**Background**

Users of small assembly and machine-loading cells pick round parts and set them down on centre. They run the cells themselves and pay for repairs and lost hours. They need a three-jaw parallel air gripper that centres the part and fits their present tooling.

**Goals**

- Travel: 6 mm a jaw, in 0.1 s or less.
- Force a jaw at 0.5 MPa: 157 N opening and 144 N closing with 30 mm fingers; 135 N opening with 56 mm fingers.
- Payload: 1.5 kg on 30 mm fingers, accelerated at 10 m/s², with friction 0.15 and a safety factor of 2.
- Repeatability: within 0.02 mm either way.
- Regreasing no more often than every 800,000 cycles.
- Seals in stock sizes, changed with hand tools.

**Constraints**

- Volume: 600 a year. Works cost: about €250.
- Without fingers: at most 450 g and 48 mm high. With jaws open, everything but air fittings stays within an 85 mm circle.
- Filtered air, 0.7 MPa at most, proof 1.05 MPa. Dry cells, 5 to 60 °C, light dust, no coolant spray.
- Mounting: three M5 screws on a 56 mm circle, a 42 mm spigot and a 4 mm pin on a 54 mm circle.
- Each finger: two M4 screws 13 mm apart, a 4 mm pin midway.
- Air: M5 side fittings, or through the mounting plate.
- Optional 6.5 mm proximity switches: brackets on two M3 screws 14 mm apart, targets on two M2.5 screws 9 mm apart.
- Optional spring pusher: three 8 mm seats and three M3 threads, 19 mm out and 5 mm either side of the lines midway between jaws.
- The maker is a pneumatics firm with machining, grinding, sheet-metal and assembly departments. Its suppliers offer castings, forgings, extrusions, mouldings, heat treatment, coatings, seals and printed parts.

The designer's answer:

**What the grip has to do**

1. **Payload sets the closing force.** 1.5 kg × (9.8 + 10) m/s² × 2 / 0.15 = 396 N, or 132 N a jaw. The 144 N rating covers it.

2. **Long fingers set the guides.** At 0.7 MPa the 135 N rating becomes 189 N. It acts 56 mm above the finger face, 71 mm above the jaw's sole.

**One piston, three jaws**

3. **A wedge links them.** Three bell cranks could do it. With 8 mm arms each would swing 22° either way for 6 mm of travel, and press on a line. They would add three levers and three pivots to harden and fit. One three-armed wedge on the piston rod does the same with flat contacts, so I take the wedge. Each arm has a T-shaped hook in a sloping groove of its jaw. The hook's outer flank opens the jaw and its undersides close it, so no return springs are needed.

4. **The ramp lies 34° from the axis.** The piston moves 6 / tan 34° = 8.9 mm and force rises by 1.48. At 30° the stroke is 10.4 mm, 1.5 mm more in both the cylinder and the wedge's room. Height would go from 47 to 50 mm, past the limit of 48. At 40° the gripper would be only 43.5 mm high, but with spent grease 56 mm fingers would get 114 N and miss their 135 N by 21. At 45° there is no gain, and the force in decision 5 falls to about 141 N.

5. **The bore is 42 mm.** Its 1,385 mm² give 693 N at 0.5 MPa. Less 45 N of seal drag, each jaw would get 648 / 3 × 1.48 = 320 N without friction. With greased friction of 0.10 I estimate at least 202 N on 30 mm fingers, 63 percent of that. A 40 mm bore gives a tenth less. With spent grease that leaves 56 mm fingers 122 N instead of 136 N, and misses 135. The bolt circle stops much growth: only 1.95 mm remains between the cap seal's seat and the M5 holes.

6. **The hooks are lightly loaded.** At 0.7 MPa each arm carries 323 N along the axis, or 323 / sin 34° = 578 N square to the ramp. With the jaws open, about 32 mm² of flank still bears: 18 MPa. Closing from there is harder on them: 531 N on about 18 mm² of the undersides, or 30 MPa, still little for hardened steel.

**Guiding the jaws within the price**

7. **The jaws slide in T-slots cut in the body.** Three miniature rail guides at roughly €50 would take €150 of the €250. Plain slots need no extra pieces. They are 17 by 9 mm at the foot, under lips 7.75 mm thick.

8. **Tipping is carried on about 22 mm of guide when open.** The moment is 189 N × 56 mm = 10.6 N·m. (Closed, it is 12 N·m, but on 26 mm of guide.) Over two thirds of the length that is a couple of about 720 N. The outer half of the lips offers 47 mm², so the mean pressure is 15 MPa on hard-anodised aluminium. With fresh grease the jaw can press with 172 / 135 of its rating, which makes 20 MPa.

9. **Jaws are stainless 420, hardened and ground.** They stand uncovered in workshop air, and their finger threads are used again and again. Each foot has 0.05 mm of play before the slot is coated, and is ground to suit its slot. This serves repeatability.

10. **The body is aluminium 7075-T6.** Body, cap, cover and their screws come to about 258 g. In steel they would be over 700 g, more than the whole limit. A casting tool at €20,000 would add €33 to each body in the first year, and bore and slots would still need cutting. So the body is machined from bar. At 69 mm across it encloses the closed jaws; open, the corners of their feet reach a 77.3 mm circle.

**A cylinder under a thin roof**

11. **A boss guides the rod.** Only 2.1 mm of metal remains between the bore and the relief in the slot floor. An 18 mm boss hangs from this roof and gives the rod 8.6 mm of guide, with a seal in the middle. The piston is dished to receive it. The boss is also the upper stop: 970 N / (π × 18 × 2.1 mm) = 8 MPa in shear. Bending governs, though, and comes back with each full opening stroke. Its fatigue at the boss's sharp root must be worked out before release; if it is too high, the root needs a fillet or the roof more metal.

12. **Wedge and rod are one piece of 16MnCr5.** A hard case and hard chrome protect hooks and rod. The piston is aluminium, held by an M5 bolt. An acetal ring carries it, and its metal stays 0.2 mm from the bore.

13. **The base cap closes the cylinder.** At proof pressure it carries 1.05 MPa × 1,706 mm² = 1,790 N, or 298 N for each of six M3 screws: 59 MPa in the thread. Its spigot centres it and a dowel lets it fit one way only. It holds the 42 mm recess and the user's pin hole.

**Air, and nothing electric**

14. **Two M5 ports share one flat.** The lower opens the jaws and the upper closes them, through 2 mm passages. At 100 mm/s the air runs at about 44 m/s in a passage. The passages slope 9°, so neither the piston's seal nor its wear ring crosses a hole. Two M3 ports in the cap serve hose-free mounting and are plugged on delivery. There are no cables. Switch grooves, bracket threads and target threads are ready for the user's sensors.

**Bought parts**

- Six nitrile O-rings and one split acetal wear ring.
- Six M3×10 and three M3×8 countersunk screws, one M5×12 countersunk bolt.
- Two M3 plugs and one 3×8 dowel.
- In the box, for the user's air lines: two pilot-operated check valves, each with a hand vent.

**How each piece is made**

- Body: turned, milled, finish bored, drilled, hard anodised. Taps are oversize to leave room for the coat.
- Jaws: milled, hardened, then ground where they slide or seat a finger. A small relief beside the neck keeps the edge of the body's lip free.
- Wedge: turned, hooks milled, case-hardened, ground, hard chromed.
- Piston and base cap: turned and anodised; the cap is drilled and notched in between.
- Cover: milled from 6061-T6 sheet, with a notch round each pusher seat, and anodised.
- Label: die-cut from PET film.

**Putting it together**

1. Grease the rod guide and fit its seal.
2. Slide in the greased jaws and park them 8.8 mm short of closed.
3. Push the wedge straight down. Its hooks drop through notches in the jaws' noses and draw the jaws home.
4. Turn the body over. Fit the stem seal, then the piston with its seal and wear ring, then the bolt at 4 N·m.
5. Fit the port seals, then the cap with its dowel, plugs and seal, then six screws.
6. Fit the cover and label. Test leakage, stroke and force.

For service, the cover comes off to regrease jaws and hooks. With the gripper off its mount and the cap removed, the piston seals can be changed without moving the jaws. The rod seal needs the wedge out.

**Check against the brief**

- Travel: met, 6.0 mm. Time: to be tested; 89 ms at 100 mm/s.
- Forces: to be tested. Estimates with fresh grease are 202 N opening and 190 N closing at 30 mm, and 172 N opening at 56 mm. With spent grease (friction 0.15, or 8.5°) these may fall to 167, 159 and 136 N. For the last, the ramp gives 216 / tan 42.5° = 236 N, and the guide, pressed with about 665 N in all, takes 0.15 × 665 = 100 N of it. That is only 1 N over the rating, so 135 N must be shown on a gripper with spent grease.
- Payload: to be tested with the forces; it needs 132 N a jaw.
- Repeatability and proof pressure: to be tested.
- Regreasing: planned every million cycles, to be tested.
- Seals: met; stock O-rings, reached with 2 and 3 mm hex keys.
- Mass: met, about 420 g of 450. Height: met, 47 mm of 48. Open circle: met, 77.3 mm of 85.
- Volume: not shown. Pieces cut from bar and sheet need no casting or moulding tools, but the hours for 600 bodies and 1,800 fitted jaws a year must be set against what the shops have free.
- Cost: not costed. Plain slots and the one-piece wedge serve it, but all pieces, the fitting of the jaws and the two valves must be priced against the €250 before release.
- Temperature and dust: to be tested. The slots have no wipers, so dust shortens the life of the grease.
- Mounting, finger, air and switch interfaces: met. M5 clearance holes on 56 mm, a 42 mm recess and a 4 mm pin hole on 54 mm; M4 threads 13 mm apart with a 4 mm pin hole midway; M5 side ports and two base ports; M3 threads 14 mm and M2.5 threads 9 mm apart.
- Spring pusher: met. Seats and threads are there. Plain corners on the cover would overhang each seat by 0.6 mm, so every cover has a 9 mm notch round each 8 mm seat.

For the user, one danger and one drawback stay open. Only air holds the grip: there is no spring and the wedge does not lock, so a lost supply can drop the part. Each air port in use needs a pilot-operated check valve right at the gripper, to keep the air in whichever way it grips. Two come in the box, each with a hand vent for service that goes between valve and gripper. They add cost, and a test must show how long they hold 1.5 kg. And each jaw is ground to its own slot, so a spare jaw must be fitted to that body. That costs the user hours: the buyer has yet to say whether it will do, and if not, jaws and slots need tolerances that let them interchange.

The model that follows has no valves, since they sit in the user's air lines. I won't release the gripper until the fatigue at the boss's root and the cost are worked out, it has shown 135 N with spent grease and the valves' holding time is known.

design.py (build123d, millimetres) builds the pieces and their assembly, and ends with product, the parts list, where each made piece names the folder of its shop programs. Its other words: bodies: what moves as one, the first standing still; joins: how the copies of a body hold; joints: a tree, each at 0 in the pose drawn; flexible: thin and springy; stops: copies that meet at the end of a range; loops: pins that close a linkage; cables: drawn only; order: each copy with the way it comes from, and how far; show: about six seconds of the product at work; stands: false if it is held, hung or bolted down; mounted: what a wall, door or bench holds; along: threaded on before the wire is fixed; part_of: the larger machine; yearly: how many are made in a year; spec: the ratings, loads, sizes and flows of such a product; aside: pushed off its place meanwhile; drives: what moves each axis; tools: tool points with their payload.

FILE: design.py
"""Three-jaw pneumatic centring gripper: 42 mm bore, wedge drive, 6 mm stroke a jaw."""

import math

from build123d import *


# Layout
JAWS, FIRST_JAW_ANGLE = 3, 90
JAW_ANGLES = [FIRST_JAW_ANGLE + n * 360 / JAWS for n in range(JAWS)]
SECTOR_ANGLES = [(a + 180) % 360 for a in JAW_ANGLES]  # the flats, each opposite a jaw
LABEL_ANGLE, PORT_ANGLE, PIN_ANGLE = SECTOR_ANGLES
STROKE = 6
RAMP_ANGLE = 34  # from the axis: the wedge gains force by 1.48
WORKING_MPA, HIGHEST_MPA, PROOF_MPA = 0.5, 0.7, 1.05
EDGE = 0.3  # broken edges
LEAD_IN = 0.5
SEAL_LEAD_ANGLE = 20  # on the stem's shoulder
DRILL_POINT, SINK_ANGLE = 140, 90
PITCH = {2.5: 0.45, 3: 0.5, 4: 0.7, 5: 0.8}  # ISO metric coarse

# Body, heights from its underside
BODY_D, BODY_H, BODY_CHAMFER = 69, 41, 0.8
FLAT_R = 32
FACET_H, FACET_ANGLE = 13, 30
SLOT_DEPTH, SLOT_W, SLOT_H, LIP_GAP = 16.75, 17, 9, 11
RELIEF_W, RELIEF_DEPTH = 10, 0.4
SWITCH_FLAT_H, SWITCH_GROOVE_W = 17.75, 8
BRACKET_PITCH, BRACKET_Z = 14, 13.25  # two M3 threads for a switch bracket
MOUNT_PCD, MOUNT_HOLE_D = 56, 5.5  # for three ISO 4762 M5 screws
MOUNT_POCKET_W, MOUNT_SEAT_Z = 10, 21.75
PUSHER_R, PUSHER_OFFSET, PUSHER_HOLE_D = 19, 5, 8  # seats and M3 threads for an optional spring pusher
PUSHER_HOLE_DEPTH = 14
M3_MOUTH_D = 4.2
M3_THREAD_DEPTH, M3_DRILL_DEPTH = 7.5, 9
BORE_D, ROD_D = 42, 12  # H8 before coating
BORE_DEPTH, BOSS_Z, BOSS_D = 21.75, 15.25, 18  # the rod guide runs in a boss that hangs from the roof
BORE_MOUTH_D, BORE_MOUTH_DEPTH, BORE_LEAD = 42.8, 4.2, 0.9  # centres the cap; the piston's seal passes it untouched
ROD_GROOVE_Z, ROD_GROOVE_W, ROD_GROOVE_D = 18.75, 1.8, 14.5
CAP_SEAT_D, CAP_SEAT_DEPTH = 46.6, 1.15
WEDGE_WELL_D = 16  # level with the reliefs, which drain it into the switch grooves
PORT_M, PORT_OFFSET, PORT_MOUTH_D = 5, 8.5, 5.4  # M5 x 0.8 air ports, each in a flat face 8.5 across for its gasket
PORT_THREAD_DEPTH, PORT_DRILL_DEPTH = 4.5, 7.5
OPEN_PORT_Z, CLOSE_PORT_Z = 5, 19.25
PASSAGE_D, PASSAGE_DEPTH, RISER_R = 2, 14, 26
PASSAGE_SLOPE = 9  # down into the bore's mouth and up to its roof, so that neither seal nor wear ring crosses a hole
PORT_SEAT_D = 6  # holds a port seal by its rim
DOWEL_HOLE_D, DOWEL_HOLE_DEPTH = 3.06, 5.5  # reamed; with its coat a slip fit of 0.03
DOWEL_DRILL_D, DOWEL_DRILL_DEPTH = 2.85, 6

# Base cap, heights from the mounting face
CAP_D, CAP_T, CAP_NOTCH_W = 64, 4, 9.5
SPIGOT_H, SPIGOT_PLAY = 3.8, 0.06
CAP_DISH_D, CAP_DISH_DEPTH = 24, 3.3
AIR_NOTCH_W, AIR_NOTCH_DEPTH = 4, 2.3  # across the spigot, from the opening passage to the dish
REGISTER_D, REGISTER_DEPTH, BASE_PIN_D = 42, 2, 4  # H9 centring recess and pin hole
CAP_SCREW_PCD, CAP_SCREW_SPREAD, PIN_SPREAD = 54, 35, 18  # angles from the middle of a flat
DOWEL_D, DOWEL_L, DOWEL_PRESS = 3, 8, 0.02  # ISO 2338 m6, pressed into a reamed hole
DOWEL_SPREAD = 48  # at this angle the body has no other hole, so the cap goes on one way only
PLUG_M, PLUG_L = 3, 3  # base ports with ISO 4026 plugs
FACE_SEAT_DEPTH = 0.8  # for O-rings of 1 mm cord
HEAD_SINK = 0.2  # screw heads and dowel under a bearing face

# Cover and label
COVER_D, COVER_INNER_D, COVER_T, COVER_EDGE = 32.5, 23.5, 2, 0.2
COVER_SCREW_PCD = 25
COVER_NOTCH_D = 9  # round each pusher seat, which a plain corner would overhang
LABEL_L, LABEL_H, LABEL_T, LABEL_Z = 18, 6, 0.1, 14  # in the middle of its flat

# DIN 7991 M3 countersunk screws of cover and cap
SCREW_M, SCREW_HEAD_D, SCREW_RIM, SCREW_KEY, SCREW_KEY_DEPTH = 3, 6, 0.1, 2, 1.2
COVER_SCREW_L, CAP_SCREW_L = 8, 10
SCREW_HOLE_D = 3.4

# Jaw, closed: radii from the gripper's axis, heights from its sole
JAW_CLOSED_D, JAW_NECK_W, JAW_H, FINGER_FACE_L = 63.5, 10.5, 14.75, 20
GUIDE_PLAY = 0.05  # the slot's coat takes half of it; each jaw is ground to suit its slot
UNDERCUT_W, UNDERCUT_DEPTH = 0.8, 0.2  # grinding relief along each shoulder, under the edge of the body's lip
NOSE_H = 16.55  # just under the cover
NOSE_R, NOSE_GAP = 4, 1  # the gap lies between two closed jaws
FINGER_M, FINGER_PITCH, FINGER_PIN_D, FINGER_MOUTH_D = 4, 13, 4, 4.6  # two M4 screws and an ISO 2338 pin a finger
FINGER_THREAD_DEPTH, FINGER_DRILL_DEPTH = 6, 7.5
FINGER_PIN_DEPTH, PIN_DRILL_D, PIN_DRILL_DEPTH = 5, 3.8, 5.5  # reamed H8 before hardening
CHANNEL_W, CHANNEL_H = 4, 5
TARGET_POCKET_D, TARGET_INSET, TARGET_HOLE_D = 5, 1.5, 4.8  # room for a switch target at the channel's mouth
TARGET_M, TARGET_PITCH, TARGET_Z, TARGET_MOUTH_D = 2.5, 9, 2.5, 2.9
CHANNEL_L, TARGET_THREAD_DEPTH, TARGET_DRILL_DEPTH = 11, 5, 6.5
RAMP_R = 16.7  # where the groove's floor meets the sole
GROOVE_W, GROOVE_T, GROOVE_MOUTH_W, GROOVE_LIP = 8.2, 3, 4.4, 2.5  # slanted T-groove, with room for a grinding wheel
ENTRY_R, ENTRY_CORNER, ENTRY_LEAD = 5.5, 1.2, 0.4

# Wedge, heights from the underside of its head
WEDGE_D, WEDGE_H, WEDGE_FILLET = 28, 7.5, 12
HOOK_W, HOOK_NECK_W, HOOK_NECK_H = 7.8, 3.8, 3.2
HOOK_PLAY, STEM_PLAY = 0.06, 0.08  # ground; hard chrome and anodising leave 0.03 of each
STEM_LEAD = 0.8
STEM_RELIEF_W, STEM_RELIEF_D = 1, 11.4  # run-out for the grinding wheel
PILOT_D, PILOT_L, PILOT_LEAD = 7, 2.5, 0.3  # the stem's tip centres the piston, and is the inner wall of the stem seal's groove
STEM_THREAD_DEPTH, STEM_DRILL_DEPTH, STEM_MOUTH_D = 10.5, 12.5, 5.6
BOLT_RELIEF_D, BOLT_RELIEF_DEPTH = 5.3, 2.5  # clears the run-out of the ISO 10642 bolt's thread, so that its head seats

# Piston, heights from the face of its hub
PISTON_PLAY = 0.4  # only the wear ring and the seal touch the bore
HUB_D, HUB_H = 18, 3.6
PISTON_LAND, PISTON_TOP_LAND = 0.8, 1
WEAR_GROOVE_W, WEAR_GROOVE_D = 2.5, 38.9  # for a guide strip of 2.5 x 1.55
WEAR_RING_W, WEAR_RING_T, WEAR_RING_GAP = 2.4, 1.5, 1.5
PISTON_GROOVE_W, PISTON_GROOVE_D = 2.4, 38.5
PISTON_DISH_D, STEM_SEAT_D = 19.5, 9.4
BOLT_M, BOLT_L, BOLT_HEAD_D, BOLT_KEY, BOLT_KEY_DEPTH = 5, 12, 11.2, 3, 2.2  # ISO 10642

# Nitrile O-rings: bore, cord. They are drawn round, as sold; fitted, they are squeezed 13 to 23 percent
PISTON_RING, ROD_RING, CAP_RING, STEM_RING, PORT_RING = (38, 2), (12, 1.5), (42, 1.5), (7, 1), (4, 1)

# Sizes that follow
RAMP_SLOPE, RAMP_COS = math.tan(math.radians(RAMP_ANGLE)), math.cos(math.radians(RAMP_ANGLE))
PISTON_STROKE = math.floor(100 * STROKE / RAMP_SLOPE) / 100  # rounded down, to keep the jaws within their travel
FACET_R = FLAT_R - FACET_H * math.tan(math.radians(FACET_ANGLE))
SLOT_FLOOR_Z = BODY_H - SLOT_DEPTH
WEDGE_FLOOR_Z = SLOT_FLOOR_Z - RELIEF_DEPTH
SWITCH_MOUTH_R = math.sqrt(BODY_D ** 2 - SWITCH_GROOVE_W ** 2) / 2 - EDGE  # where the groove's edges are broken
JAW_END_R = JAW_CLOSED_D / 2
JAW_STEP_R = JAW_END_R - FINGER_FACE_L
FINGER_PIN_R = JAW_END_R - FINGER_FACE_L / 2
FINGER_SCREW_R = (FINGER_PIN_R - FINGER_PITCH / 2, FINGER_PIN_R + FINGER_PITCH / 2)
FOOT_W, FOOT_H = SLOT_W - GUIDE_PLAY, SLOT_H - GUIDE_PLAY
SPIGOT_D, PISTON_D = BORE_MOUTH_D - SPIGOT_PLAY, BORE_D - PISTON_PLAY
STEM_D, STEM_TIP_D = ROD_D - STEM_PLAY, PILOT_D - STEM_PLAY
SEAL_LEAD_SLOPE = math.tan(math.radians(SEAL_LEAD_ANGLE))
COVER_SINK_D = SCREW_HEAD_D + 2 * SCREW_RIM
CAP_SINK_D = COVER_SINK_D + 2 * HEAD_SINK
BOLT_SINK_D = BOLT_HEAD_D + 2 * HEAD_SINK
HALF_SECTOR = math.radians(180 / JAWS)
NOSE_W = 2 * (NOSE_R * math.tan(HALF_SECTOR) - NOSE_GAP)
NOSE_CORNER_R = (FOOT_W / 2 + NOSE_GAP) / math.tan(HALF_SECTOR)
HOOK_TOP, HOOK_UNDER = -HOOK_PLAY / 2, HOOK_PLAY / 2 - GROOVE_T  # the flanks, from the floor of the jaw's groove
HOOK_ROOT = HOOK_UNDER - HOOK_NECK_H
LIP_R = RAMP_R - GROOVE_T / RAMP_COS  # where the groove's lips meet the sole
PARKED = round((WEDGE_D / 2 - ENTRY_R + LIP_R - NOSE_R) / 2, 1)  # a jaw this far out, give or take 0.3, has its notch under the hook's tip
WEAR_GROOVE_Z = HUB_H + PISTON_LAND
PISTON_GROOVE_Z = WEAR_GROOVE_Z + WEAR_GROOVE_W + PISTON_LAND
PISTON_H = PISTON_GROOVE_Z + PISTON_GROOVE_W + PISTON_TOP_LAND
PORTS = ((-PORT_OFFSET, OPEN_PORT_Z), (PORT_OFFSET, CLOSE_PORT_Z))
AIR_NOTCH_ANGLE = PORT_ANGLE - math.degrees(math.asin(2 * PORT_OFFSET / BORE_MOUTH_D))

# Levels over the mounting face, jaws closed
TOP_LEVEL = CAP_T + BODY_H
JAW_LEVEL = CAP_T + SLOT_FLOOR_Z + GUIDE_PLAY / 2
WEDGE_LEVEL = JAW_LEVEL
PISTON_LEVEL = CAP_T + SPIGOT_H - CAP_DISH_DEPTH
PISTON_DISH_Z = CAP_T + BOSS_Z - PISTON_STROKE - PISTON_LEVEL  # meets the rod boss after one stroke
STEM_L = WEDGE_LEVEL - PISTON_LEVEL - PISTON_DISH_Z  # to the shoulder


def polar(angle, r, side=0.0, z=0.0):
    """The point r out along the direction angle, side to the left of it, at height z."""
    return Vector(r, side, z).rotate(Axis.Z, angle)


CAP_SCREW_PLACES = [polar(a + way * CAP_SCREW_SPREAD, CAP_SCREW_PCD / 2) for a in SECTOR_ANGLES for way in (-1, 1)]
COVER_SCREW_PLACES = [polar(a, COVER_SCREW_PCD / 2) for a in SECTOR_ANGLES]
MOUNT_PLACES = [polar(a, MOUNT_PCD / 2) for a in SECTOR_ANGLES]
PUSHER_HOLE_PLACES = [polar(a, PUSHER_R, PUSHER_OFFSET) for a in SECTOR_ANGLES]
PUSHER_THREAD_PLACES = [polar(a, PUSHER_R, -PUSHER_OFFSET) for a in SECTOR_ANGLES]
RISER_PLACES = [polar(PORT_ANGLE, RISER_R, side) for side, _ in PORTS]
DOWEL_PLACE = polar(LABEL_ANGLE + DOWEL_SPREAD, CAP_SCREW_PCD / 2)
BASE_PIN_PLACE = polar(PIN_ANGLE + PIN_SPREAD, CAP_SCREW_PCD / 2)
PASSAGES = [Plane(polar(PORT_ANGLE, FLAT_R, side, z), z_dir=polar(PORT_ANGLE, 1, 0, way * math.tan(math.radians(PASSAGE_SLOPE))))
            for (side, z), way in zip(PORTS, (1, -1))]


def facing(angle, r, side=0.0, z=0.0):
    """An upright plane that looks outward along angle; its y is up."""
    return Plane(polar(angle, r, side, z), x_dir=polar(angle, 0, 1), z_dir=polar(angle, 1))


def radial_section(angle):
    """The plane through the axis with its x along angle; its y is up."""
    return Plane((0, 0, 0), x_dir=polar(angle, 1), z_dir=polar(angle, 0, -1))


def ramp_section(angle):
    """The plane square to a ramp, through its foot; its y points out of the wedge."""
    return Plane(polar(angle, RAMP_R), x_dir=polar(angle, 0, 1), z_dir=polar(angle, RAMP_SLOPE, 0, -1))


def on_level(places, z, way=1):
    """Planes at these places that look up (way 1) or down (-1)."""
    return [Plane((p.X, p.Y, z), z_dir=(0, 0, way)) for p in places]


def both_sides(half):
    """A closed outline from its right half."""
    return [*half, *((-x, y) for x, y in reversed(half))]


def drilled(d, depth, mouth_d=None, wider=None):
    """The room of a blind hole down from z = 0, with drill point, chamfer and a wider part (size, depth) that is tapped or reamed."""
    wide, wide_depth = wider or (d, None)
    outline = [(0, 0), ((mouth_d or wide) / 2, 0)]
    if mouth_d:
        outline.append((wide / 2, (wide - mouth_d) / 2))
    if wider:
        outline += [(wide / 2, -wide_depth), (d / 2, -wide_depth)]
    outline += [(d / 2, -depth), (0, -depth - d / 2 / math.tan(math.radians(DRILL_POINT / 2)))]
    with BuildPart(mode=Mode.PRIVATE) as hole:
        with BuildSketch(Plane.XZ):
            Polygon(*outline, align=None)
        revolve(axis=Axis.Z)
    return hole.part


def tapped(size, thread_depth, drill_depth, mouth_d):
    return drilled(size - PITCH[size], drill_depth, mouth_d, (size, thread_depth))


def make_body():
    r = BODY_D / 2
    m3_hole = tapped(SCREW_M, M3_THREAD_DEPTH, M3_DRILL_DEPTH, M3_MOUTH_D)
    screw_hole = tapped(SCREW_M, M3_THREAD_DEPTH, M3_DRILL_DEPTH, SCREW_HOLE_D)
    port = tapped(PORT_M, PORT_THREAD_DEPTH, PORT_DRILL_DEPTH, PORT_MOUTH_D)
    passage = drilled(PASSAGE_D, PASSAGE_DEPTH)
    risers = [drilled(PASSAGE_D, z) for _, z in PORTS]
    dowel_hole = drilled(DOWEL_DRILL_D, DOWEL_DRILL_DEPTH, DOWEL_HOLE_D + 2 * EDGE, (DOWEL_HOLE_D, DOWEL_HOLE_DEPTH))
    with BuildPart() as body:
        # Turned blank with the cylinder, the rod boss and the seats of two seals
        with BuildSketch(Plane.XZ):
            Polygon(
                (CAP_SEAT_D / 2, 0), (r - BODY_CHAMFER, 0), (r, BODY_CHAMFER), (r, BODY_H - BODY_CHAMFER), (r - BODY_CHAMFER, BODY_H),
                (ROD_D / 2, BODY_H), (ROD_D / 2, BOSS_Z + EDGE), (ROD_D / 2 + EDGE, BOSS_Z), (BOSS_D / 2, BOSS_Z), (BOSS_D / 2, BORE_DEPTH),
                (BORE_D / 2, BORE_DEPTH), (BORE_D / 2, BORE_MOUTH_DEPTH + BORE_LEAD), (BORE_MOUTH_D / 2, BORE_MOUTH_DEPTH),
                (BORE_MOUTH_D / 2, CAP_SEAT_DEPTH + EDGE), (BORE_MOUTH_D / 2 + EDGE, CAP_SEAT_DEPTH), (CAP_SEAT_D / 2, CAP_SEAT_DEPTH),
                align=None)
            with Locations((0, ROD_GROOVE_Z)):
                Rectangle(ROD_GROOVE_D / 2, ROD_GROOVE_W, align=Align.MIN, mode=Mode.SUBTRACT)
        revolve(axis=Axis.Z)

        # Flats and facets between the jaws
        with BuildSketch(*map(radial_section, SECTOR_ANGLES)):
            Polygon((FLAT_R, 0), (r, 0), (r, BODY_H), (FACET_R, BODY_H), (FLAT_R, BODY_H - FACET_H), align=None)
        extrude(amount=r, both=True, mode=Mode.SUBTRACT)

        # T-slots, relieved along the middle of the floor
        with BuildSketch(*(facing(a, 0, z=SLOT_FLOOR_Z) for a in JAW_ANGLES)):
            Polygon(*both_sides([
                (RELIEF_W / 2, -RELIEF_DEPTH), (RELIEF_W / 2, 0), (SLOT_W / 2, 0), (SLOT_W / 2, SLOT_H), (LIP_GAP / 2 + EDGE, SLOT_H),
                (LIP_GAP / 2, SLOT_H + EDGE), (LIP_GAP / 2, SLOT_DEPTH - EDGE), (LIP_GAP / 2 + EDGE, SLOT_DEPTH)]), align=None)
        extrude(amount=r, mode=Mode.SUBTRACT)

        # Well for the wedge
        with BuildSketch(Plane.XY.offset(WEDGE_FLOOR_Z)):
            Circle(WEDGE_WELL_D / 2)
        extrude(amount=BODY_H, mode=Mode.SUBTRACT)
        with Locations((0, 0, WEDGE_FLOOR_Z - EDGE)):
            Cone(ROD_D / 2, ROD_D / 2 + EDGE, EDGE, align=(Align.CENTER, Align.CENTER, Align.MIN), mode=Mode.SUBTRACT)

        # Flat, groove and bracket threads for a proximity switch under each jaw
        with BuildSketch():
            with PolarLocations(FLAT_R, JAWS, JAW_ANGLES[0]):
                Rectangle(r - FLAT_R, r, align=(Align.MIN, Align.CENTER))
        extrude(amount=SWITCH_FLAT_H, mode=Mode.SUBTRACT)
        with BuildSketch():
            with PolarLocations(FLAT_R + SWITCH_GROOVE_W / 2, JAWS, JAW_ANGLES[0]):
                SlotCenterToCenter(SWITCH_GROOVE_W, SWITCH_GROOVE_W)
            with PolarLocations(SWITCH_MOUTH_R, JAWS, JAW_ANGLES[0]):
                half = SWITCH_GROOVE_W / 2
                Polygon((0, -half), (EDGE, -half - EDGE), (EDGE, half + EDGE), (0, half), align=None)
        extrude(amount=SLOT_FLOOR_Z, mode=Mode.SUBTRACT)
        with Locations(*(facing(a, FLAT_R, way * BRACKET_PITCH / 2, BRACKET_Z) for a in JAW_ANGLES for way in (-1, 1))):
            add(m3_hole, mode=Mode.SUBTRACT)

        # Pockets and holes for the mounting bolts
        with BuildSketch(Plane.XY.offset(MOUNT_SEAT_Z)):
            with PolarLocations(MOUNT_PCD / 2 + MOUNT_POCKET_W / 2, JAWS, SECTOR_ANGLES[0]):
                SlotCenterToCenter(MOUNT_POCKET_W, MOUNT_POCKET_W)
        extrude(amount=BODY_H, mode=Mode.SUBTRACT)
        with Locations(*on_level(MOUNT_PLACES, BODY_H)):
            CounterSinkHole(MOUNT_POCKET_W / 2, MOUNT_POCKET_W / 2 + EDGE, 2 * EDGE, SINK_ANGLE)
            Hole(MOUNT_HOLE_D / 2)

        # Top face: pusher seats and threads, cover threads
        with Locations(*on_level(PUSHER_HOLE_PLACES, BODY_H)):
            CounterSinkHole(PUSHER_HOLE_D / 2, PUSHER_HOLE_D / 2 + EDGE, PUSHER_HOLE_DEPTH, SINK_ANGLE)
        with Locations(*on_level(PUSHER_THREAD_PLACES, BODY_H)):
            add(m3_hole, mode=Mode.SUBTRACT)
        with Locations(*on_level(COVER_SCREW_PLACES, BODY_H)):
            add(screw_hole, mode=Mode.SUBTRACT)

        # Underside: cap threads and dowel hole
        with Locations(*on_level(CAP_SCREW_PLACES, 0, -1)):
            add(screw_hole, mode=Mode.SUBTRACT)
        with Locations(*on_level([DOWEL_PLACE], 0, -1)):
            add(dowel_hole, mode=Mode.SUBTRACT)

        # Air: side ports, passages to both ends of the cylinder, risers from the base ports with the seats of their seals
        with Locations(*(facing(PORT_ANGLE, FLAT_R, side, z) for side, z in PORTS)):
            add(port, mode=Mode.SUBTRACT)
        with Locations(*PASSAGES):
            add(passage, mode=Mode.SUBTRACT)
        for place, riser in zip(on_level(RISER_PLACES, 0, -1), risers):
            with Locations(place):
                add(riser, mode=Mode.SUBTRACT)
                Hole(PORT_SEAT_D / 2, FACE_SEAT_DEPTH)
    return body.part


def make_jaw():
    finger_thread = tapped(FINGER_M, FINGER_THREAD_DEPTH, FINGER_DRILL_DEPTH, FINGER_MOUTH_D)
    pin_hole = drilled(PIN_DRILL_D, PIN_DRILL_DEPTH, FINGER_MOUTH_D, (FINGER_PIN_D, FINGER_PIN_DEPTH))
    target_thread = tapped(TARGET_M, TARGET_THREAD_DEPTH, TARGET_DRILL_DEPTH, TARGET_MOUTH_D)
    with BuildPart() as jaw:
        # Foot; its corners, cut back to clear the other jaws and chamfered on top, lead it into its slot
        with BuildSketch():
            half = [(NOSE_R, NOSE_W / 2), (NOSE_CORNER_R, FOOT_W / 2), (JAW_END_R - EDGE, FOOT_W / 2), (JAW_END_R, FOOT_W / 2 - EDGE)]
            Polygon(*((x, -y) for x, y in half), *reversed(half), align=None)
        extrude(amount=FOOT_H)
        leading_edges = jaw.edges().group_by(Axis.Z)[-1].group_by(Axis.X)[1]
        chamfer(jaw.edges().filter_by(Axis.X) + leading_edges, EDGE)

        # Neck, with the finger face and the raised nose that runs under the cover
        with BuildSketch(Plane.XZ):
            Polygon((NOSE_R, FOOT_H), (JAW_END_R, FOOT_H), (JAW_END_R, JAW_H), (JAW_STEP_R, JAW_H), (JAW_STEP_R, NOSE_H), (NOSE_R, NOSE_H), align=None)
        extrude(amount=JAW_NECK_W / 2, both=True)
        chamfer(jaw.edges().group_by(Axis.Z)[-1], EDGE)
        finger_face = jaw.faces().filter_by(Plane.XY).sort_by(Axis.Z)[-2]
        chamfer(finger_face.edges().sort_by(Axis.X)[-1], EDGE)
        with BuildSketch(Plane.YZ):
            with Locations((0, FOOT_H)), GridLocations(JAW_NECK_W + UNDERCUT_W, 0, 2, 1):
                Rectangle(UNDERCUT_W, 2 * UNDERCUT_DEPTH)
        extrude(amount=JAW_END_R, mode=Mode.SUBTRACT)

        # Slanted nose with the T-groove for the wedge's hook; its corners are square, as a T-slot cutter leaves them
        with BuildSketch(ramp_section(0)):
            face = -GROOVE_T - GROOVE_LIP
            Polygon(*both_sides([
                (SLOT_W, face - JAW_H), (SLOT_W, face), (GROOVE_MOUTH_W / 2, face), (GROOVE_MOUTH_W / 2, -GROOVE_T),
                (GROOVE_W / 2, -GROOVE_T), (GROOVE_W / 2, 0)]), align=None)
        extrude(amount=JAW_END_R, both=True, mode=Mode.SUBTRACT)

        # Notch with a lead-in, where the groove opens upward
        with BuildSketch(Plane.XY.offset(NOSE_H)):
            RectangleRounded(2 * ENTRY_R, GROOVE_W, ENTRY_CORNER)
        extrude(amount=-GROOVE_T, mode=Mode.SUBTRACT)
        with BuildSketch(Plane.XY.offset(NOSE_H)):
            RectangleRounded(2 * (ENTRY_R + ENTRY_LEAD), GROOVE_W + 2 * ENTRY_LEAD, ENTRY_CORNER + ENTRY_LEAD)
        extrude(amount=-ENTRY_LEAD, taper=45, mode=Mode.SUBTRACT)

        # Channel and threads for a switch target
        with BuildSketch():
            with Locations((JAW_END_R, 0)):
                SlotOverall(2 * CHANNEL_L, CHANNEL_W)
            with Locations((JAW_END_R - TARGET_INSET, 0)):
                Circle(TARGET_POCKET_D / 2)
        extrude(amount=CHANNEL_H, mode=Mode.SUBTRACT)
        with Locations(facing(0, JAW_END_R, 0, TARGET_Z)):
            Hole(TARGET_HOLE_D / 2, TARGET_INSET)
            with GridLocations(TARGET_PITCH, 0, 2, 1):
                add(target_thread, mode=Mode.SUBTRACT)

        # Finger mount; the outer thread runs through into the channel
        with Locations((FINGER_SCREW_R[0], 0, JAW_H)):
            add(finger_thread, mode=Mode.SUBTRACT)
        with Locations((FINGER_PIN_R, 0, JAW_H)):
            add(pin_hole, mode=Mode.SUBTRACT)
        with Locations((FINGER_SCREW_R[1], 0, JAW_H)):
            CounterSinkHole(FINGER_M / 2, FINGER_MOUTH_D / 2, JAW_H - CHANNEL_H + PITCH[FINGER_M], SINK_ANGLE)
    return jaw.part


def make_wedge():
    end = STEM_L + PILOT_L
    bolt_hole = tapped(BOLT_M, STEM_THREAD_DEPTH, STEM_DRILL_DEPTH, None)
    bolt_relief = drilled(BOLT_RELIEF_D, BOLT_RELIEF_DEPTH, STEM_MOUTH_D)
    with BuildPart() as wedge:
        # Three-armed head
        with BuildSketch() as arms:
            with PolarLocations(0, JAWS, JAW_ANGLES[0]):
                Rectangle(WEDGE_D, HOOK_W, align=(Align.MIN, Align.CENTER))
            fillet(arms.vertices().sort_by_distance((0, 0, 0))[:JAWS], WEDGE_FILLET)
            Circle(WEDGE_D / 2, mode=Mode.INTERSECT)
        extrude(amount=WEDGE_H)

        # Lead-ins under the end and both sides of each arm
        chamfer(wedge.edges().group_by(Axis.Z)[0].filter_by(GeomType.CIRCLE).sort_by(SortBy.RADIUS)[-JAWS:], EDGE)
        with BuildSketch(*(facing(a, LIP_R - 1) for a in JAW_ANGLES)):
            with GridLocations(HOOK_W, 0, 2, 1):
                RegularPolygon(LEAD_IN, 4)
        extrude(amount=WEDGE_D / 2, mode=Mode.SUBTRACT)

        # A slanted T-hook on each arm
        for angle in JAW_ANGLES:
            with BuildSketch(ramp_section(angle)):
                with Locations((0, HOOK_ROOT)):
                    Rectangle(WEDGE_D, WEDGE_D, align=(Align.CENTER, Align.MIN))
                Polygon(*both_sides([
                    (HOOK_NECK_W / 2, HOOK_ROOT), (HOOK_NECK_W / 2, HOOK_UNDER), (HOOK_W / 2, HOOK_UNDER), (HOOK_W / 2, HOOK_TOP)]),
                    align=None, mode=Mode.SUBTRACT)
            extrude(amount=WEDGE_D, both=True, mode=Mode.SUBTRACT)

        # Stem, which is the piston rod, and its tip
        with BuildSketch(Plane.XZ):
            Polygon(
                (0, -end), (STEM_TIP_D / 2 - PILOT_LEAD, -end), (STEM_TIP_D / 2, PILOT_LEAD - end), (STEM_TIP_D / 2, -STEM_L),
                (STEM_D / 2 - STEM_LEAD * SEAL_LEAD_SLOPE, -STEM_L), (STEM_D / 2, STEM_LEAD - STEM_L), (STEM_D / 2, -STEM_RELIEF_W),
                (STEM_RELIEF_D / 2, -STEM_RELIEF_W), (STEM_RELIEF_D / 2, 0), (0, 0), align=None)
        revolve(axis=Axis.Z)
        with Locations(Plane((0, 0, -end), z_dir=(0, 0, -1))):
            add(bolt_hole, mode=Mode.SUBTRACT)
            add(bolt_relief, mode=Mode.SUBTRACT)
    return wedge.part


def make_piston():
    r, seat_z = PISTON_D / 2, PISTON_DISH_Z - FACE_SEAT_DEPTH
    with BuildPart() as piston:
        with BuildSketch(Plane.XZ):
            Polygon(
                (BOLT_SINK_D / 2, 0), (HUB_D / 2, 0), (HUB_D / 2 + HUB_H, HUB_H), (r - EDGE, HUB_H), (r, HUB_H + EDGE),
                (r, PISTON_H - EDGE), (r - EDGE, PISTON_H),
                (PISTON_DISH_D / 2 + LEAD_IN, PISTON_H), (PISTON_DISH_D / 2, PISTON_H - LEAD_IN), (PISTON_DISH_D / 2, PISTON_DISH_Z),
                (STEM_SEAT_D / 2, PISTON_DISH_Z), (STEM_SEAT_D / 2, seat_z), (PILOT_D / 2, seat_z),
                (PILOT_D / 2, (BOLT_SINK_D - PILOT_D) / 2), align=None)
            # Grooves for the wear ring and the seal
            with Locations((WEAR_GROOVE_D / 2, WEAR_GROOVE_Z)):
                Rectangle(r, WEAR_GROOVE_W, align=Align.MIN, mode=Mode.SUBTRACT)
            with Locations((PISTON_GROOVE_D / 2, PISTON_GROOVE_Z)):
                Rectangle(r, PISTON_GROOVE_W, align=Align.MIN, mode=Mode.SUBTRACT)
        revolve(axis=Axis.Z)
    return piston.part


def make_base_cap():
    top = CAP_T + SPIGOT_H
    dowel_r = (DOWEL_D - DOWEL_PRESS) / 2
    with BuildPart() as cap:
        # Flange
        with BuildSketch(Plane.XZ):
            Polygon(
                (0, REGISTER_DEPTH), (REGISTER_D / 2, REGISTER_DEPTH), (REGISTER_D / 2, EDGE), (REGISTER_D / 2 + EDGE, 0),
                (CAP_D / 2 - EDGE, 0), (CAP_D / 2, EDGE), (CAP_D / 2, CAP_T), (SPIGOT_D / 2, CAP_T), (SPIGOT_D / 2, top - EDGE),
                (SPIGOT_D / 2 - EDGE, top), (CAP_DISH_D / 2 + CAP_DISH_DEPTH, top), (CAP_DISH_D / 2, PISTON_LEVEL), (0, PISTON_LEVEL), align=None)
        revolve(axis=Axis.Z)

        # Notches under the switch grooves, holes for the mounting bolts
        with PolarLocations(FLAT_R, JAWS, JAW_ANGLES[0]):
            Hole(CAP_NOTCH_W / 2)
        with Locations(*MOUNT_PLACES):
            Hole(MOUNT_HOLE_D / 2)

        # Screws, dowel, the user's pin and the two base ports
        with Locations(*on_level(CAP_SCREW_PLACES, 0, -1)):
            CounterSinkHole(SCREW_HOLE_D / 2, CAP_SINK_D / 2, CAP_T, SINK_ANGLE)
        with Locations(*on_level([DOWEL_PLACE], CAP_T)):
            CounterSinkHole(dowel_r, dowel_r + EDGE, CAP_T, SINK_ANGLE)
        with Locations(*on_level([BASE_PIN_PLACE], 0, -1)):
            CounterSinkHole(BASE_PIN_D / 2, BASE_PIN_D / 2 + EDGE, CAP_T, SINK_ANGLE)
        with Locations(*RISER_PLACES):
            Hole(PLUG_M / 2)

        # Way for the opening air
        with BuildSketch(facing(AIR_NOTCH_ANGLE, 0, z=top)):
            Rectangle(AIR_NOTCH_W, 2 * AIR_NOTCH_DEPTH)
        extrude(amount=CAP_D / 2, mode=Mode.SUBTRACT)
    return cap.part


def make_cover():
    with BuildPart() as cover:
        with BuildSketch():
            Circle(COVER_D / 2)
            RegularPolygon(COVER_INNER_D / 2, JAWS, major_radius=False, rotation=SECTOR_ANGLES[0], mode=Mode.INTERSECT)
            with Locations(*PUSHER_HOLE_PLACES):
                Circle(COVER_NOTCH_D / 2, mode=Mode.SUBTRACT)
        extrude(amount=COVER_T)
        chamfer(cover.edges().group_by(Axis.Z)[-1], COVER_EDGE)
        with Locations(*on_level(COVER_SCREW_PLACES, COVER_T)):
            CounterSinkHole(SCREW_HOLE_D / 2, COVER_SINK_D / 2, COVER_T, SINK_ANGLE)
    return cover.part


def make_label():
    with BuildPart() as label:
        with BuildSketch():
            Rectangle(LABEL_L, LABEL_H)
        extrude(amount=LABEL_T)
    return label.part


def make_wear_ring():
    with BuildPart() as ring:
        with BuildSketch():
            Circle(WEAR_GROOVE_D / 2 + WEAR_RING_T)
            Circle(WEAR_GROOVE_D / 2, mode=Mode.SUBTRACT)
            Rectangle(BORE_D, WEAR_RING_GAP, align=(Align.MIN, Align.CENTER), mode=Mode.SUBTRACT)
        extrude(amount=WEAR_RING_W / 2, both=True)
    return ring.part


def make_socket_screw(d, length, head_d, rim, key, key_depth):
    """A countersunk screw, or a set screw if the head is no wider than the thread; its top is at z = 0."""
    tip = d / 10
    head = [(head_d / 2, 0), *([(head_d / 2, -rim)] if rim else []), (d / 2, (d - head_d) / 2 - rim)] if head_d > d else [(d / 2, 0)]
    with BuildPart() as screw:
        with BuildSketch(Plane.XZ):
            Polygon((0, 0), *head, (d / 2, tip - length), (d / 2 - tip, -length), (0, -length), align=None)
        revolve(axis=Axis.Z)
        with BuildSketch():
            RegularPolygon(key / 2, 6, major_radius=False)
        extrude(amount=-key_depth, mode=Mode.SUBTRACT)
    return screw.part


def make_cover_screw():
    return make_socket_screw(SCREW_M, COVER_SCREW_L, SCREW_HEAD_D, SCREW_RIM, SCREW_KEY, SCREW_KEY_DEPTH)


def make_cap_screw():
    return make_socket_screw(SCREW_M, CAP_SCREW_L, SCREW_HEAD_D, SCREW_RIM, SCREW_KEY, SCREW_KEY_DEPTH)


def make_piston_bolt():
    return make_socket_screw(BOLT_M, BOLT_L, BOLT_HEAD_D, 0, BOLT_KEY, BOLT_KEY_DEPTH)


def make_port_plug():
    return make_socket_screw(PLUG_M, PLUG_L, PLUG_M, 0, PLUG_M / 2, SCREW_KEY_DEPTH)


def make_dowel():
    with BuildPart() as dowel:
        Cylinder(DOWEL_D / 2, DOWEL_L, align=(Align.CENTER, Align.CENTER, Align.MIN))
        chamfer(dowel.edges().filter_by(GeomType.CIRCLE), EDGE)
    return dowel.part


def make_o_ring(bore, cord):
    with BuildPart() as ring:
        Torus((bore + cord) / 2, cord / 2)
    return ring.part


if __name__ == "__main__":
    jaw, port_seal = make_jaw(), make_o_ring(*PORT_RING)
    cover_screw, cap_screw, plug = make_cover_screw(), make_cap_screw(), make_port_plug()
    from_below = Rot(180, 0, 0)
    assembly = Compound(children=[
        Pos(0, 0, CAP_T) * make_body(),  # Body-1
        Pos(0, 0, 0) * make_base_cap(),  # Base cap-1
        Pos(0, 0, TOP_LEVEL) * make_cover(),  # Cover-1
        facing(LABEL_ANGLE, FLAT_R, 0, CAP_T + LABEL_Z).location * make_label(),  # Label-1
        *[Pos(0, 0, JAW_LEVEL) * Rot(0, 0, a) * jaw for a in JAW_ANGLES],  # Jaw
        Pos(0, 0, WEDGE_LEVEL) * make_wedge(),  # Wedge-1
        Pos(0, 0, PISTON_LEVEL) * make_piston(),  # Piston-1
        Pos(0, 0, PISTON_LEVEL + HEAD_SINK) * from_below * make_piston_bolt(),  # Piston bolt-1
        Pos(0, 0, PISTON_LEVEL + WEAR_GROOVE_Z + WEAR_GROOVE_W / 2) * make_wear_ring(),  # Wear ring-1
        Pos(0, 0, PISTON_LEVEL + PISTON_GROOVE_Z + PISTON_GROOVE_W / 2) * make_o_ring(*PISTON_RING),  # Piston seal-1
        Pos(0, 0, PISTON_LEVEL + PISTON_DISH_Z - FACE_SEAT_DEPTH / 2) * make_o_ring(*STEM_RING),  # Stem seal-1
        Pos(0, 0, CAP_T + ROD_GROOVE_Z + ROD_GROOVE_W / 2) * make_o_ring(*ROD_RING),  # Rod seal-1
        Pos(0, 0, CAP_T + CAP_SEAT_DEPTH / 2) * make_o_ring(*CAP_RING),  # Cap seal-1
        *[Pos(p.X, p.Y, CAP_T + FACE_SEAT_DEPTH / 2) * port_seal for p in RISER_PLACES],  # Port seal
        *[Pos(p.X, p.Y, HEAD_SINK) * from_below * plug for p in RISER_PLACES],  # Port plug
        Pos(DOWEL_PLACE.X, DOWEL_PLACE.Y, HEAD_SINK) * make_dowel(),  # Dowel-1
        *[Pos(p.X, p.Y, HEAD_SINK) * from_below * cap_screw for p in CAP_SCREW_PLACES],  # Cap screw
        *[Pos(p.X, p.Y, TOP_LEVEL + COVER_T) * cover_screw for p in COVER_SCREW_PLACES],  # Cover screw
    ])


def xyz(*args):
    return [round(v, 4) for v in polar(*args)]


def copies(name, count):
    return [f"{name}-{n + 1}" for n in range(count)]


def o_ring(size):
    return {"bought": f"ORING {size[0]}x{size[1]}", "material": "rubber NBR", "finish": "black rubber"}


def m3_screw(length):
    thread = {"male": True, "d": SCREW_M, "pitch": PITCH[SCREW_M], "from": [0, 0, (SCREW_M - SCREW_HEAD_D) / 2 - SCREW_RIM], "to": [0, 0, -length]}
    return {"bought": f"DIN 7991 countersunk socket screw M{SCREW_M}x{length}", "material": "stainless steel 304", "finish": "stainless steel", "threads": [thread]}


PISTON_AREA = math.pi * BORE_D ** 2 / 4
ROD_SIDE_AREA = PISTON_AREA - math.pi * ROD_D ** 2 / 4
OPENING_N, CLOSING_N, FINGER_L = 157, 144, 30  # a jaw, at the working pressure
LONG_FINGER_N, LONG_FINGER_L = 135, 56  # opening, with the longest finger
FINGER_LEVEL = JAW_LEVEL + JAW_H
LEAST_BORE = 1  # enough for a stroke in about 90 ms
CHAMBER_POINTS = (xyz(PIN_ANGLE, CAP_DISH_D / 2, 0, PISTON_LEVEL + HUB_H / 2), xyz(PIN_ANGLE, BOSS_D, 0, CAP_T + BOSS_Z + 2))  # under and over the piston
WEDGE_DROP = PARKED / RAMP_SLOPE  # from where the hooks land in the parked jaws to the wedge's place
UP, DOWN = [0, 0, 1], [0, 0, -1]

product = {
    "name": "Three-jaw pneumatic parallel gripper, 42 mm bore",
    "yearly": 600,
    "pieces": {
        "Body": {"folder": "body", "material": "aluminium 7075-T6", "finish": "#5d5b68 anodised aluminium"},
        "Base cap": {"folder": "base_cap", "material": "aluminium 7075-T6", "finish": "#45465a anodised aluminium"},
        "Cover": {"folder": "cover", "material": "aluminium 6061-T6", "finish": "#45486a anodised aluminium"},
        "Label": {"folder": "label", "material": "PET", "finish": "white plastic"},
        "Jaw": {"folder": "jaw", "material": "stainless steel 420", "finish": "stainless steel"},
        "Wedge": {"folder": "wedge", "material": "case-hardening steel 16MnCr5", "finish": "hard chrome"},
        "Piston": {"folder": "piston", "material": "aluminium 7075-T6", "finish": "anodised aluminium"},
        "Piston bolt": {"bought": f"ISO10642 M{BOLT_M}x{BOLT_L}"},
        "Wear ring": {"bought": f"split piston guide ring for bore {BORE_D}, groove {WEAR_GROOVE_D} x {WEAR_GROOVE_W}", "material": "acetal (POM)", "finish": "white plastic", "flexible": True},
        "Piston seal": o_ring(PISTON_RING),
        "Stem seal": o_ring(STEM_RING),
        "Rod seal": o_ring(ROD_RING),
        "Cap seal": o_ring(CAP_RING),
        "Port seal": o_ring(PORT_RING),
        "Port plug": {"bought": f"ISO4026 M{PLUG_M}x{PLUG_L}"},
        "Dowel": {"bought": f"ISO2338 {DOWEL_D}x{DOWEL_L}"},
        "Cap screw": m3_screw(CAP_SCREW_L),
        "Cover screw": m3_screw(COVER_SCREW_L),
    },
    "bodies": {
        "housing": ["Body-1", "Base cap-1", "Cover-1"],
        "plunger": ["Piston-1", "Wedge-1", "Piston bolt-1", "Piston seal-1", "Stem seal-1", "Wear ring-1"],
        **{f"jaw {n}": [f"Jaw-{n}"] for n in (1, 2, 3)},
    },
    "joins": [
        ["Label-1", "Body-1", "glue"],
        ["Dowel-1", "Base cap-1", "press"],
        ["Piston bolt-1", "Wedge-1", "glue"],  # tightened to 4 N m
        *[[screw, "Body-1", "glue"] for screw in copies("Cap screw", 6) + copies("Cover screw", 3)],
        *[[plug, "Base cap-1", "glue"] for plug in copies("Port plug", 2)],
    ],
    "joints": [
        {"name": "piston", "type": "slide", "on": "housing", "moves": "plunger", "at": [0, 0, CAP_T + ROD_GROOVE_Z], "axis": UP, "range": [0, PISTON_STROKE]},
        *[{"name": f"jaw {n}", "type": "slide", "on": "housing", "moves": f"jaw {n}", "at": xyz(a, FINGER_PIN_R, 0, JAW_LEVEL + FOOT_H / 2),
           "axis": xyz(a, 1), "range": [0, STROKE]} for n, a in enumerate(JAW_ANGLES, 1)],
    ],
    "stops": [
        {"joint": "piston", "at": 0, "between": ["Piston-1", "Base cap-1"]},
        {"joint": "piston", "at": PISTON_STROKE, "between": ["Piston-1", "Body-1"]},
    ],
    "loops": [
        {"type": "slot", "between": [f"jaw {n}", "plunger"], "axis": xyz(a, 0, 1),
         "at": xyz(a, (RAMP_R + LIP_R - WEDGE_H * RAMP_SLOPE) / 2, 0, JAW_LEVEL + WEDGE_H / 2),
         "along": xyz(a, RAMP_SLOPE * RAMP_COS, 0, -RAMP_COS)} for n, a in enumerate(JAW_ANGLES, 1)],
    # The cylinder is the motor, at the working and at the highest pressure; the host's flow controls set its speed.
    # These forces open; closing loses the rod's area and gives 8 percent less
    "drives": [{"joint": "piston", "by": ["Body-1", "Piston-1"], "rated": round(PISTON_AREA * WORKING_MPA), "peak": round(PISTON_AREA * HIGHEST_MPA), "speed": 100}],
    "tools": [{"on": "Jaw-1", "at": [0, 0, FINGER_LEVEL + FINGER_L], "payload_kg": 1.5}],
    # Supply: filtered air, 0.5 MPa (0.7 at most), 24 cm3 swept in a double stroke, from the host's five-port valve.
    # Only the air holds the grip: there is no spring or brake, and the wedge doesn't lock itself.
    # Two pilot-operated check valves with hand vents come in the box, for the user's air lines right at the gripper.
    # Lower M5 port: under the piston, opens. Upper M5 port: rod side, closes. Each has a plugged M3 twin in the base.
    # Nothing electric is fitted: no rail, board or cable. The user's proximity switches stand in the grooves and sense the jaws.
    "cables": [],
    # Greased at assembly and every million cycles; the air needs no oil.
    # T-slots, jaws and hooks: 1 g of lithium grease NLGI 2 with MoS2, renewed under the cover. Bore, stem and all rings: 0.5 g of pneumatic grease for NBR.
    # So greased (friction 0.1, seal drag 45 N) a jaw gives at least 202 N opening and 190 N closing with 30 mm fingers, and 172 N opening with 56 mm.
    "order": [
        {"put": ["Body-1"]},
        {"put": ["Rod seal-1"], "from": DOWN, "travel": 25},  # greased, with the rod guide
        *[{"put": [f"Jaw-{n}"], "from": xyz(a, 1), "travel": 35} for n, a in enumerate(JAW_ANGLES, 1)],  # greased, and parked short of their places
        # One straight push: the greased hooks drop through the notches, land on the grooves' lips and draw the parked jaws home.
        # The offsets are those of the moment when the hooks land, seen from the wedge; all close up together.
        {"put": ["Wedge-1"], "from": UP, "travel": 35, "aside": {
            **{copy: [0, 0, -WEDGE_DROP] for copy in ("Body-1", "Rod seal-1")},
            **{f"Jaw-{n}": xyz(a, PARKED, 0, -WEDGE_DROP) for n, a in enumerate(JAW_ANGLES, 1)}}},
        # From here to the cap's screws the body lies top down, with the wedge on a post
        {"group": "piston", "steps": [
            {"put": ["Piston-1"]},
            {"put": ["Piston seal-1"], "from": UP, "travel": 10},  # stretched over the land
            {"put": ["Wear ring-1"], "from": DOWN, "travel": 10}]},  # sprung open at its gap
        {"put": ["Stem seal-1"], "from": DOWN, "travel": 15},  # it lies on the stem's shoulder, round the tip
        {"put": ["@piston"], "from": DOWN, "travel": 20},  # bore and rings greased
        {"put": ["Piston bolt-1"], "from": DOWN, "travel": 25},
        {"put": copies("Port seal", 2), "from": DOWN, "travel": 8},  # greased; they lie in the body's seats
        {"group": "cap", "steps": [
            {"put": ["Base cap-1"]},
            {"put": ["Dowel-1"], "from": UP, "travel": 10},  # pressed down to a stop in the fixture
            {"put": copies("Port plug", 2), "from": DOWN, "travel": 8},
            {"put": ["Cap seal-1"], "from": UP, "travel": 8}]},  # stretched 2 percent, it clings to the spigot
        {"put": ["@cap"], "from": DOWN, "travel": 12},
        {"put": copies("Cap screw", 6), "from": DOWN, "travel": 12},
        {"put": ["Cover-1"], "from": UP, "travel": 10},
        {"put": copies("Cover screw", 3), "from": UP, "travel": 12},
        {"put": ["Label-1"], "from": xyz(LABEL_ANGLE, 1), "travel": 10},
    ],
    "show": [
        {"move": {"piston": PISTON_STROKE}, "seconds": 1},
        {"move": {"piston": PISTON_STROKE / 3}, "seconds": 0.8},
        {"move": {"piston": PISTON_STROKE / 3}, "seconds": 0.8},
        {"move": {"piston": PISTON_STROKE}, "seconds": 0.8},
        {"move": {"piston": 0}, "seconds": 1},
        {"move": {"piston": PISTON_STROKE}, "seconds": 0.8},
        {"move": {"piston": 0}, "seconds": 0.8},
    ],
    # The user's three M5 bolts bear on the body, and clamp it and the cap to a robot's wrist or a loader
    "stands": False,
    "mounted": ["Base cap-1", "Body-1"],
    "part_of": "robot arm or loader",
    "spec": {
        "grams": 420,
        "size": [None, None, TOP_LEVEL + COVER_T],
        "mates": [["Body-1", f"M{PORT_M}"], ["Body-1", f"PCD {MOUNT_PCD}"], ["Jaw-1", f"M{FINGER_M}"]],
        "work": [{"drive": "piston", "by": "fluid", "out": "jaw 1", "travel": STROKE, "newtons": newtons, "rated": round(area * WORKING_MPA)}
                 for newtons, area in ((OPENING_N, PISTON_AREA), (CLOSING_N, ROD_SIDE_AREA))],
        "loads": [
            *[{"in": copy, "bar": 10 * PROOF_MPA} for copy in ("Body-1", "Base cap-1")],
            *[{"on": f"Jaw-{n}", "newtons": newtons, "way": xyz(a, way), "at": xyz(a, FINGER_PIN_R, 0, FINGER_LEVEL + finger)}
              for newtons, way, finger in ((OPENING_N, -1, FINGER_L), (CLOSING_N, 1, FINGER_L), (LONG_FINGER_N, -1, LONG_FINGER_L))
              for n, a in enumerate(JAW_ANGLES, 1)],
        ],
        "flows": [
            {"of": "air", "bar": 10 * HIGHEST_MPA, "in": xyz(PORT_ANGLE, FLAT_R - 1, side, CAP_T + z), "out": point, "bore": LEAST_BORE}
            for (side, z), point in zip(PORTS, CHAMBER_POINTS)],
    },
}
